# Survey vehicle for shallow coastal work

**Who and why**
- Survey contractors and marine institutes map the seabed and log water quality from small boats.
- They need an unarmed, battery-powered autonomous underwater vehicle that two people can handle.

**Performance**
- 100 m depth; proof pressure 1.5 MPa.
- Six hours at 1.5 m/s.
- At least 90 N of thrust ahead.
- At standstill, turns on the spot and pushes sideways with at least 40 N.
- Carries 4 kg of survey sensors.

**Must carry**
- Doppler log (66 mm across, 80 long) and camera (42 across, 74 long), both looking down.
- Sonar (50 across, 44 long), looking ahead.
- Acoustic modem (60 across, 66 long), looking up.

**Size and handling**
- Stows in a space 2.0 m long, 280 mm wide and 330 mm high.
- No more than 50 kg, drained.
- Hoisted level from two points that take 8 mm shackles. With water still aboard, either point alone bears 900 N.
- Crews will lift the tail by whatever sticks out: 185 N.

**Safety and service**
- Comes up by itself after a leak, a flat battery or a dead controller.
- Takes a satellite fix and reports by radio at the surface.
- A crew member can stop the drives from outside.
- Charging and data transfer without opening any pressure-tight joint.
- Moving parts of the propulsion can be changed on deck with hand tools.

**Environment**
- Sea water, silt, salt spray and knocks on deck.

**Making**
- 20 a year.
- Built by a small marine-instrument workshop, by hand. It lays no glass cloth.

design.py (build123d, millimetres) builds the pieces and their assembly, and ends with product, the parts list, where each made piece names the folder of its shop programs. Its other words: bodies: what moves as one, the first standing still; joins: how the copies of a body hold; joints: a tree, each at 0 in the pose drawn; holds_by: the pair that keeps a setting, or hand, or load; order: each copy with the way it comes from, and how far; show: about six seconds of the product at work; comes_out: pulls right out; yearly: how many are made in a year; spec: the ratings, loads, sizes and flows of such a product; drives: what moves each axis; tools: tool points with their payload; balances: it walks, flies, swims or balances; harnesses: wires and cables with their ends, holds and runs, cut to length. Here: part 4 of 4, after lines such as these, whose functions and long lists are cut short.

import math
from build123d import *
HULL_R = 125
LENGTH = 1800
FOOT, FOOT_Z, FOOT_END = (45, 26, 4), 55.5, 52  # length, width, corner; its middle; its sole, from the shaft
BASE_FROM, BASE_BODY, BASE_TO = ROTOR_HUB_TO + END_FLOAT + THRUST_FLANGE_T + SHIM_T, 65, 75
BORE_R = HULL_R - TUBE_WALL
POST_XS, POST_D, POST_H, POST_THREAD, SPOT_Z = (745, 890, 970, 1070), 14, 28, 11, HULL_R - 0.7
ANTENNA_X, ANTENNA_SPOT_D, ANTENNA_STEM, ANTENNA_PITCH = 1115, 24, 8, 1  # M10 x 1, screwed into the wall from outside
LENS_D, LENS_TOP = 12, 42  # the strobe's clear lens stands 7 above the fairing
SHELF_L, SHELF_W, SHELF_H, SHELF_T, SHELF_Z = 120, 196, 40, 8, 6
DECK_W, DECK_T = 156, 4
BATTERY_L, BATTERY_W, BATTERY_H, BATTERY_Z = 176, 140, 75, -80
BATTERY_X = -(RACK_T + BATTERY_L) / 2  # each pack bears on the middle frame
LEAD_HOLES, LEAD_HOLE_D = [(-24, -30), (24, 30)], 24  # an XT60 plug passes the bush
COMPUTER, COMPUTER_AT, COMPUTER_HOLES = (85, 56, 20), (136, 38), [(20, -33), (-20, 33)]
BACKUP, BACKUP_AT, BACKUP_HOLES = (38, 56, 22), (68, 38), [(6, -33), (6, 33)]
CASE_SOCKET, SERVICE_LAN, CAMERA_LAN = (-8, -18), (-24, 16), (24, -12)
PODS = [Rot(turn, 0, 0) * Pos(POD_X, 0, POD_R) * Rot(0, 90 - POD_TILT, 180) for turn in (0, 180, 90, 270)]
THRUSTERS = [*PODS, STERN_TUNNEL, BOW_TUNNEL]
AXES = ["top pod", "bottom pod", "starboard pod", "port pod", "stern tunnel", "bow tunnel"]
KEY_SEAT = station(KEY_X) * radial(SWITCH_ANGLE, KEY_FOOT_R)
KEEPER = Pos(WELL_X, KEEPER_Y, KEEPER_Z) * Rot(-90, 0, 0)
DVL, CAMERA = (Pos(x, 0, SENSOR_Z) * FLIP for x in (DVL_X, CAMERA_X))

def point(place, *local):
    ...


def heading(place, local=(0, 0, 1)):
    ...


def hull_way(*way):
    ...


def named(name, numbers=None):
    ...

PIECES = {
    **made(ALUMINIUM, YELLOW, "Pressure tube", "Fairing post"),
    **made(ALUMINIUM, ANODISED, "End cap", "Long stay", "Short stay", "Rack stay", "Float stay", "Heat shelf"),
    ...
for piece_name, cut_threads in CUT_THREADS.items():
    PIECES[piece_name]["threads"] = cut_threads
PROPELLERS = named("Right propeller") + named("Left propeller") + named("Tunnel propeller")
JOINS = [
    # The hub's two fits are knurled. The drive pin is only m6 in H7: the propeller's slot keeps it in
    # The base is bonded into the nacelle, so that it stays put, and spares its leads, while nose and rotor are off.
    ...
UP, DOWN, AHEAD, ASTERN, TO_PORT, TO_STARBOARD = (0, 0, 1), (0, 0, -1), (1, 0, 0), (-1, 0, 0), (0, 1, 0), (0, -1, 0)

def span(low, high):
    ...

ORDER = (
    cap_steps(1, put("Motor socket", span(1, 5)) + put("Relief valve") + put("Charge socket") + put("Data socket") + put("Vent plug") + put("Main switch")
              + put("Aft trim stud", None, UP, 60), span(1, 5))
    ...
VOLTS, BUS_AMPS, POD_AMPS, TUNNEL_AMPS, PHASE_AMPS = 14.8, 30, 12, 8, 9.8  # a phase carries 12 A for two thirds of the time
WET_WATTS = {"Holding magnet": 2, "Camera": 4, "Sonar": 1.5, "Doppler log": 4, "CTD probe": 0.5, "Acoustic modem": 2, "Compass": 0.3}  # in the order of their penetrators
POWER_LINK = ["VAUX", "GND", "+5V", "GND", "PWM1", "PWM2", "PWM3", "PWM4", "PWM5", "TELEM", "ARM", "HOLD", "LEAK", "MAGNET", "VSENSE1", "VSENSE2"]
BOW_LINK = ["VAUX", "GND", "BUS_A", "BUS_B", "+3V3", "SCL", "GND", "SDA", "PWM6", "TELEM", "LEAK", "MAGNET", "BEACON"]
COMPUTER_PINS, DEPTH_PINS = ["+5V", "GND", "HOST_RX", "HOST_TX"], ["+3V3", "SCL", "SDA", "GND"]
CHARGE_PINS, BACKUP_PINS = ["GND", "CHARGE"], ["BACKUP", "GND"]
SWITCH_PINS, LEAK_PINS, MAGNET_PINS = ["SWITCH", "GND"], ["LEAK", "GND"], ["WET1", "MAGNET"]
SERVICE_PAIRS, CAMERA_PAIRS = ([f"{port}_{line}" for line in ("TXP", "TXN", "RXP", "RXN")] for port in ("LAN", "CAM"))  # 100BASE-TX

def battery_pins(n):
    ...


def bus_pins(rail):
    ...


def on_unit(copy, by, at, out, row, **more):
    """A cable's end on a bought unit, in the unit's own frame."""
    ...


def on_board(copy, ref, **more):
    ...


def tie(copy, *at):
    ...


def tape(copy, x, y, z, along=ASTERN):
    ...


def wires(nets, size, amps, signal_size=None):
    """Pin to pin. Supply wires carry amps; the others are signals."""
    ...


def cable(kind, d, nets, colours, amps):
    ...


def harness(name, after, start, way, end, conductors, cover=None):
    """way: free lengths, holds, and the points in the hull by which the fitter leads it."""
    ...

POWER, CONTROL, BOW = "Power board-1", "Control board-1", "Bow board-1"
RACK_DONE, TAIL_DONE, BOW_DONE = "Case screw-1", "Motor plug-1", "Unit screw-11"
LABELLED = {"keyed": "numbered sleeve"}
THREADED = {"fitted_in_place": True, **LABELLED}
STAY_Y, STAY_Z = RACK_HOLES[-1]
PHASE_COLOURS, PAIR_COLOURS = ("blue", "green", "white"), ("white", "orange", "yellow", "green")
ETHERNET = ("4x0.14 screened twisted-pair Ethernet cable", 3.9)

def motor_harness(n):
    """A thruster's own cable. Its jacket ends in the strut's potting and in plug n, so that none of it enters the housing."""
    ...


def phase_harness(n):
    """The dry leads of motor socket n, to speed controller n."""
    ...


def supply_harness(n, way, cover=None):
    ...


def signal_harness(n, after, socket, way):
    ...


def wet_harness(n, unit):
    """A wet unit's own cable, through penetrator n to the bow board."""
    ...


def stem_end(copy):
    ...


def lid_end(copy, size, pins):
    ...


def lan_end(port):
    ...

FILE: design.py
# Rails
#   VBAT1, 2  14.8 V, 30 A each: a pack behind its own protection and 35 A fuse. The packs meet only through diodes, and the controller reads each one.
#           They are charged at 5 A through socket, fuse and a diode each
#   BUS1, 2 14.8 V: a pack's relay feeds two pods (12 A) and a tunnel (8 A), each behind a 15 A fuse; the controller holds each bus to 30 A
#   VAUX    14.4 V, 2.5 A, from the fuller pack: switched by the main switch; relay coils, holding magnet and wet sensors (0.5 A fuses)
#   +5V     3 A, from VAUX on the power board: computer and control board. +3V3, 0.2 A: controller, inertial unit, depth sensor
#   BEACON  0.5 A, from VAUX or the backup battery: antenna and strobe. HOLD latches the backup battery on, whatever then becomes of key, switch or packs;
#           only the operator's stow command, on deck, frees the latch
# Each motor: Motor n and Phases n from speed controller n, which has Supply n and Signal n; it is sensorless and has no brake.
# Sensors: RS-485 and I2C by the bow link. Camera and data socket: Ethernet to the computer. A screen's drain wire is crimped with its cable's GND core
# ARM closes the relays and HOLD feeds the magnet. Pulling the key, a wet leak probe or the watchdog ends both: the drives stop and the weight drops.
# HOLD bridges 2 s, so that a reset doesn't lose the weight.
# A unit's own cable is threaded as the unit goes on, and is only dressed, sealed and plugged at the step named here
# Supply 6, the bow link, the camera link and the antenna's lead have service loops, so that the bow is plugged in before it enters the tube.
# On the bow board, antenna (Micro-Fit), camera link (JST PH) and depth sensor (PicoBlade) can't be swapped.
HARNESSES = [
    *[motor_harness(n) for n in span(1, 6)],
    *[phase_harness(n) for n in span(1, 6)],
    *[supply_harness(n, [80, (768, 24 * (n - 3) - 5, 46)]) for n in span(1, 5)],
    *[signal_harness(n, RACK_DONE, on_board(POWER, f"J2{n}", **LABELLED), [70, (770, 24 * (n - 3) + 6, 32)]) for n in span(1, 5)],
    supply_harness(6, [85, (796, -74, 52), tie("Rack stay-2", 850, -STAY_Y, STAY_Z + 9), 160, (948, -72, 56), tie("Rack stay-6", 1000, -STAY_Y, STAY_Z + 9),
                       340, (1090, -70, 72), (1050, -45, 85), (1040, -62, 55), (1125, -68, 30)], "twisted"),
    signal_harness(6, BOW_DONE, on_board(BOW, "J8"), [85, (1158, -65, 42), (1150, -88, 24)]),
    *[wet_harness(n, unit) for n, unit in enumerate(WET_WATTS, 1)],
    *[harness(f"Battery {n}", RACK_DONE, on_unit(f"Battery-{n}", "lead", (LEAD_HOLES[0][0] - BATTERY_X, LEAD_HOLES[0][1], BATTERY_H), UP, (0, side, 0), pitch=5),
              way, on_board(POWER, f"J{n}", **LABELLED), wires(battery_pins(n), "AWG12 silicone", BUS_AMPS))
      for n, side, way in ((1, 1, [115, (905, -20, 62)]), (2, -1, [155, (925, 25, 66)]))],
    harness("Charge", RACK_DONE, stem_end("Charge socket-1"), [80, tie("Short stay-4", 700, STAY_Y, STAY_Z - 9), 110, (760, 66, 48)],
            on_board(POWER, "J3", **THREADED), wires(CHARGE_PINS, "AWG18 silicone", 5)),
    harness("Main switch", RACK_DONE, stem_end("Main switch-1"), [130, (665, 48, 80), tie("Short stay-4", 720, STAY_Y, STAY_Z + 8), 95, (765, 72, 52)],
            on_board(POWER, "J4", **THREADED), wires(SWITCH_PINS, "AWG24", 0.01), "twisted"),
    harness("Aft leak probe", RACK_DONE, on_board("Leak probe-1", "J1"), [140, (660, -40, -82), tie("Short stay-1", 700, -STAY_Y, 7.5 - STAY_Z), 135, (746, -74, -5), (765, -66, 28)],
            on_board(POWER, "J5"), wires(LEAK_PINS, "AWG26", 0.01), "twisted"),
    harness("Bow leak probe", BOW_DONE, on_board("Leak probe-2", "J1"), [150, (1235, 30, -60), tape("Heat shelf-2", 1190, 75, SHELF_Z - SHELF_T - 1.2), 95, (1154, 75, 10), (1160, 75, 32)],
            on_board(BOW, "J10"), wires(LEAK_PINS, "AWG26", 0.01), "twisted"),
    harness("Depth sensor", BOW_DONE, stem_end("Depth sensor-1"), [150, (1200, 16, 70)], on_board(BOW, "J9", fitted_in_place=True), wires(DEPTH_PINS, "AWG26", 0.01), "twisted"),
    harness("Power link", RACK_DONE, on_board(POWER, "J6"), [105, (915, -50, 42), tape("Deck-1", 970, -45, DECK_T + 3.5, AHEAD), 85, (1010, -40, 40)],
            on_board(CONTROL, "J1"), wires(POWER_LINK, "AWG22", 1.2, "AWG26"), "braid"),
    harness("Bow link", RACK_DONE, on_board(CONTROL, "J2"), [300, (1120, -45, 70), (1200, -45, 85), (1225, -28, 62), (1185, -17, 55)],
            on_board(BOW, "J7"), wires(BOW_LINK, "AWG22", 1, "AWG26"), "twisted"),
    harness("Computer", RACK_DONE, on_board(CONTROL, "J3"), [55, (1072, 4, 42)], lid_end("Computer-1", COMPUTER, COMPUTER_PINS), wires(COMPUTER_PINS, "AWG22", 1, "AWG26")),
    harness("Backup battery", RACK_DONE, on_board(CONTROL, "J4"), [65, (1022, 4, 44)], lid_end("Backup battery-1", BACKUP, BACKUP_PINS), wires(BACKUP_PINS, "AWG22", 0.2)),
    harness("Data", RACK_DONE, stem_end("Data socket-1"),
            [64, tie("Short stay-4", 685, STAY_Y - 9, STAY_Z), 175, (760, 72, 62), tie("Rack stay-4", 850, STAY_Y, STAY_Z + 8.5), 150, (948, 72, 56),
             tie("Rack stay-8", 990, STAY_Y, STAY_Z + 8.5), 105, (1045, 70, 56)],
            lan_end(SERVICE_LAN), cable(*ETHERNET, SERVICE_PAIRS, PAIR_COLOURS, 0.01)),
    harness("Camera link", RACK_DONE, lan_end(CAMERA_LAN), [290, (1125, 24, 72), (1195, 8, 98), (1245, -4, 80), (1210, -14, 56)],
            on_board(BOW, "J12"), cable(*ETHERNET, CAMERA_PAIRS, PAIR_COLOURS, 0.01)),
    harness("Antenna", "Antenna-1", on_unit("Antenna-1", "lead", (0, 0, -ANTENNA_STEM), DOWN, TO_PORT),
            [135, (1135, 0, 106), tape("Pressure tube-1", 1240, 0, BORE_R - 2, AHEAD), 200, (1254, 20, 100), (1225, 55, 80), (1190, 35, 55)],
            on_board(BOW, "J13", fitted_in_place=True), wires(bus_pins("BEACON"), "AWG26", 0.2), "twisted"),
]

product = {
    "name": "Survey AUV 250",
    "yearly": 20,
    "pieces": PIECES,
    "bodies": {"hull": ["End cap-1"],
               **{f"{axis} rotor": [PROPELLERS[k], *(f"{name}-{k + 1}" for name in ("Shaft", "Rotor", "Rotor hub", "Collar", "Collar screw", "Thrust washer", "Drive pin", "Spinner"))]
                  for k, axis in enumerate(AXES)},
               "key": ["Switch key-1", "Key magnet-1", "Key seal-1"], "keeper": ["Keeper pin-1", "Keeper ring-1"]},
    "joins": JOINS,
    "joints": [*({"name": axis, "type": "hinge", "on": "hull", "moves": f"{axis} rotor", "at": point(place, 0, 0, BASE_BODY), "axis": heading(place)}
                 for axis, place in zip(AXES, THRUSTERS)),
               *({"name": f"pull {body}", "type": "slide", "on": "hull", "moves": body, "at": point(place), "axis": heading(place), "range": [0, travel],
                  "comes_out": True, "holds_by": detent}
                 for body, place, travel, detent in (("key", KEY_SEAT, 30, ["Key seal-1", "Service cover-1"]), ("keeper", KEEPER, 120, ["Keeper pin-1", "Weight guide-1"])))],
    # Direct drives. Worked out from the blades: at 0.22 N m a pod propeller turns 4800 rpm and gives 30 N, a tunnel propeller 2400 rpm and 25 N.
    "drives": [{"joint": axis, "by": [f"Stator-{k + 1}", f"Rotor-{k + 1}"], "rated": 0.22, "peak": 0.27, "speed": 6 * (4800 if k < len(PODS) else 2400)}
               for k, axis in enumerate(AXES)],
    # 4 kg is the allowance for all survey sensors. 1.2 kg are fitted; the other 2.8 weigh 1.1 kg in water, as do the ballast plates that they replace.
    "tools": [{"on": "Sensor bracket-1", "at": point(DVL), "payload_kg": 4}],
    "balances": True,  # it swims; ashore it lies in chocks
    "order": ORDER,
    "harnesses": HARNESSES,
    "show": [{"move": dict(zip(AXES, turns)), "seconds": 1.5, "steady": True} for turns in (
        (720, 720, 720, -720, 0, 0), (1620, 990, 1260, -1260, 0, 0), (1980, 1350, 2160, -900, 540, -540), (1980, 1350, 2160, -900, -360, -1440))],
    "spec": {"size": [LENGTH, 2 * HULL_R, round(HULL_R + SPOT_Z + LENS_TOP)], "volts": 14.8, "watts": 160, "run_hours": 6, "ip": 68,
             "loads": [*({"on": eye, "newtons": 900, "way": hull_way(*UP)} for eye in named("Tow eye")),  # hoisted level on a bridle, bays still full; either eye bears it all
                       *({"on": f"Nacelle-{n}", "newtons": 30, "way": heading(place)} for n, place in enumerate(THRUSTERS, 1)),
                       {"on": "Nacelle-3", "newtons": 185, "way": hull_way(*UP), "at": point(PODS[2], 0, 0, FOOT_Z)}],  # the tail, lifted by a side pod
             "grams": 43700},
}
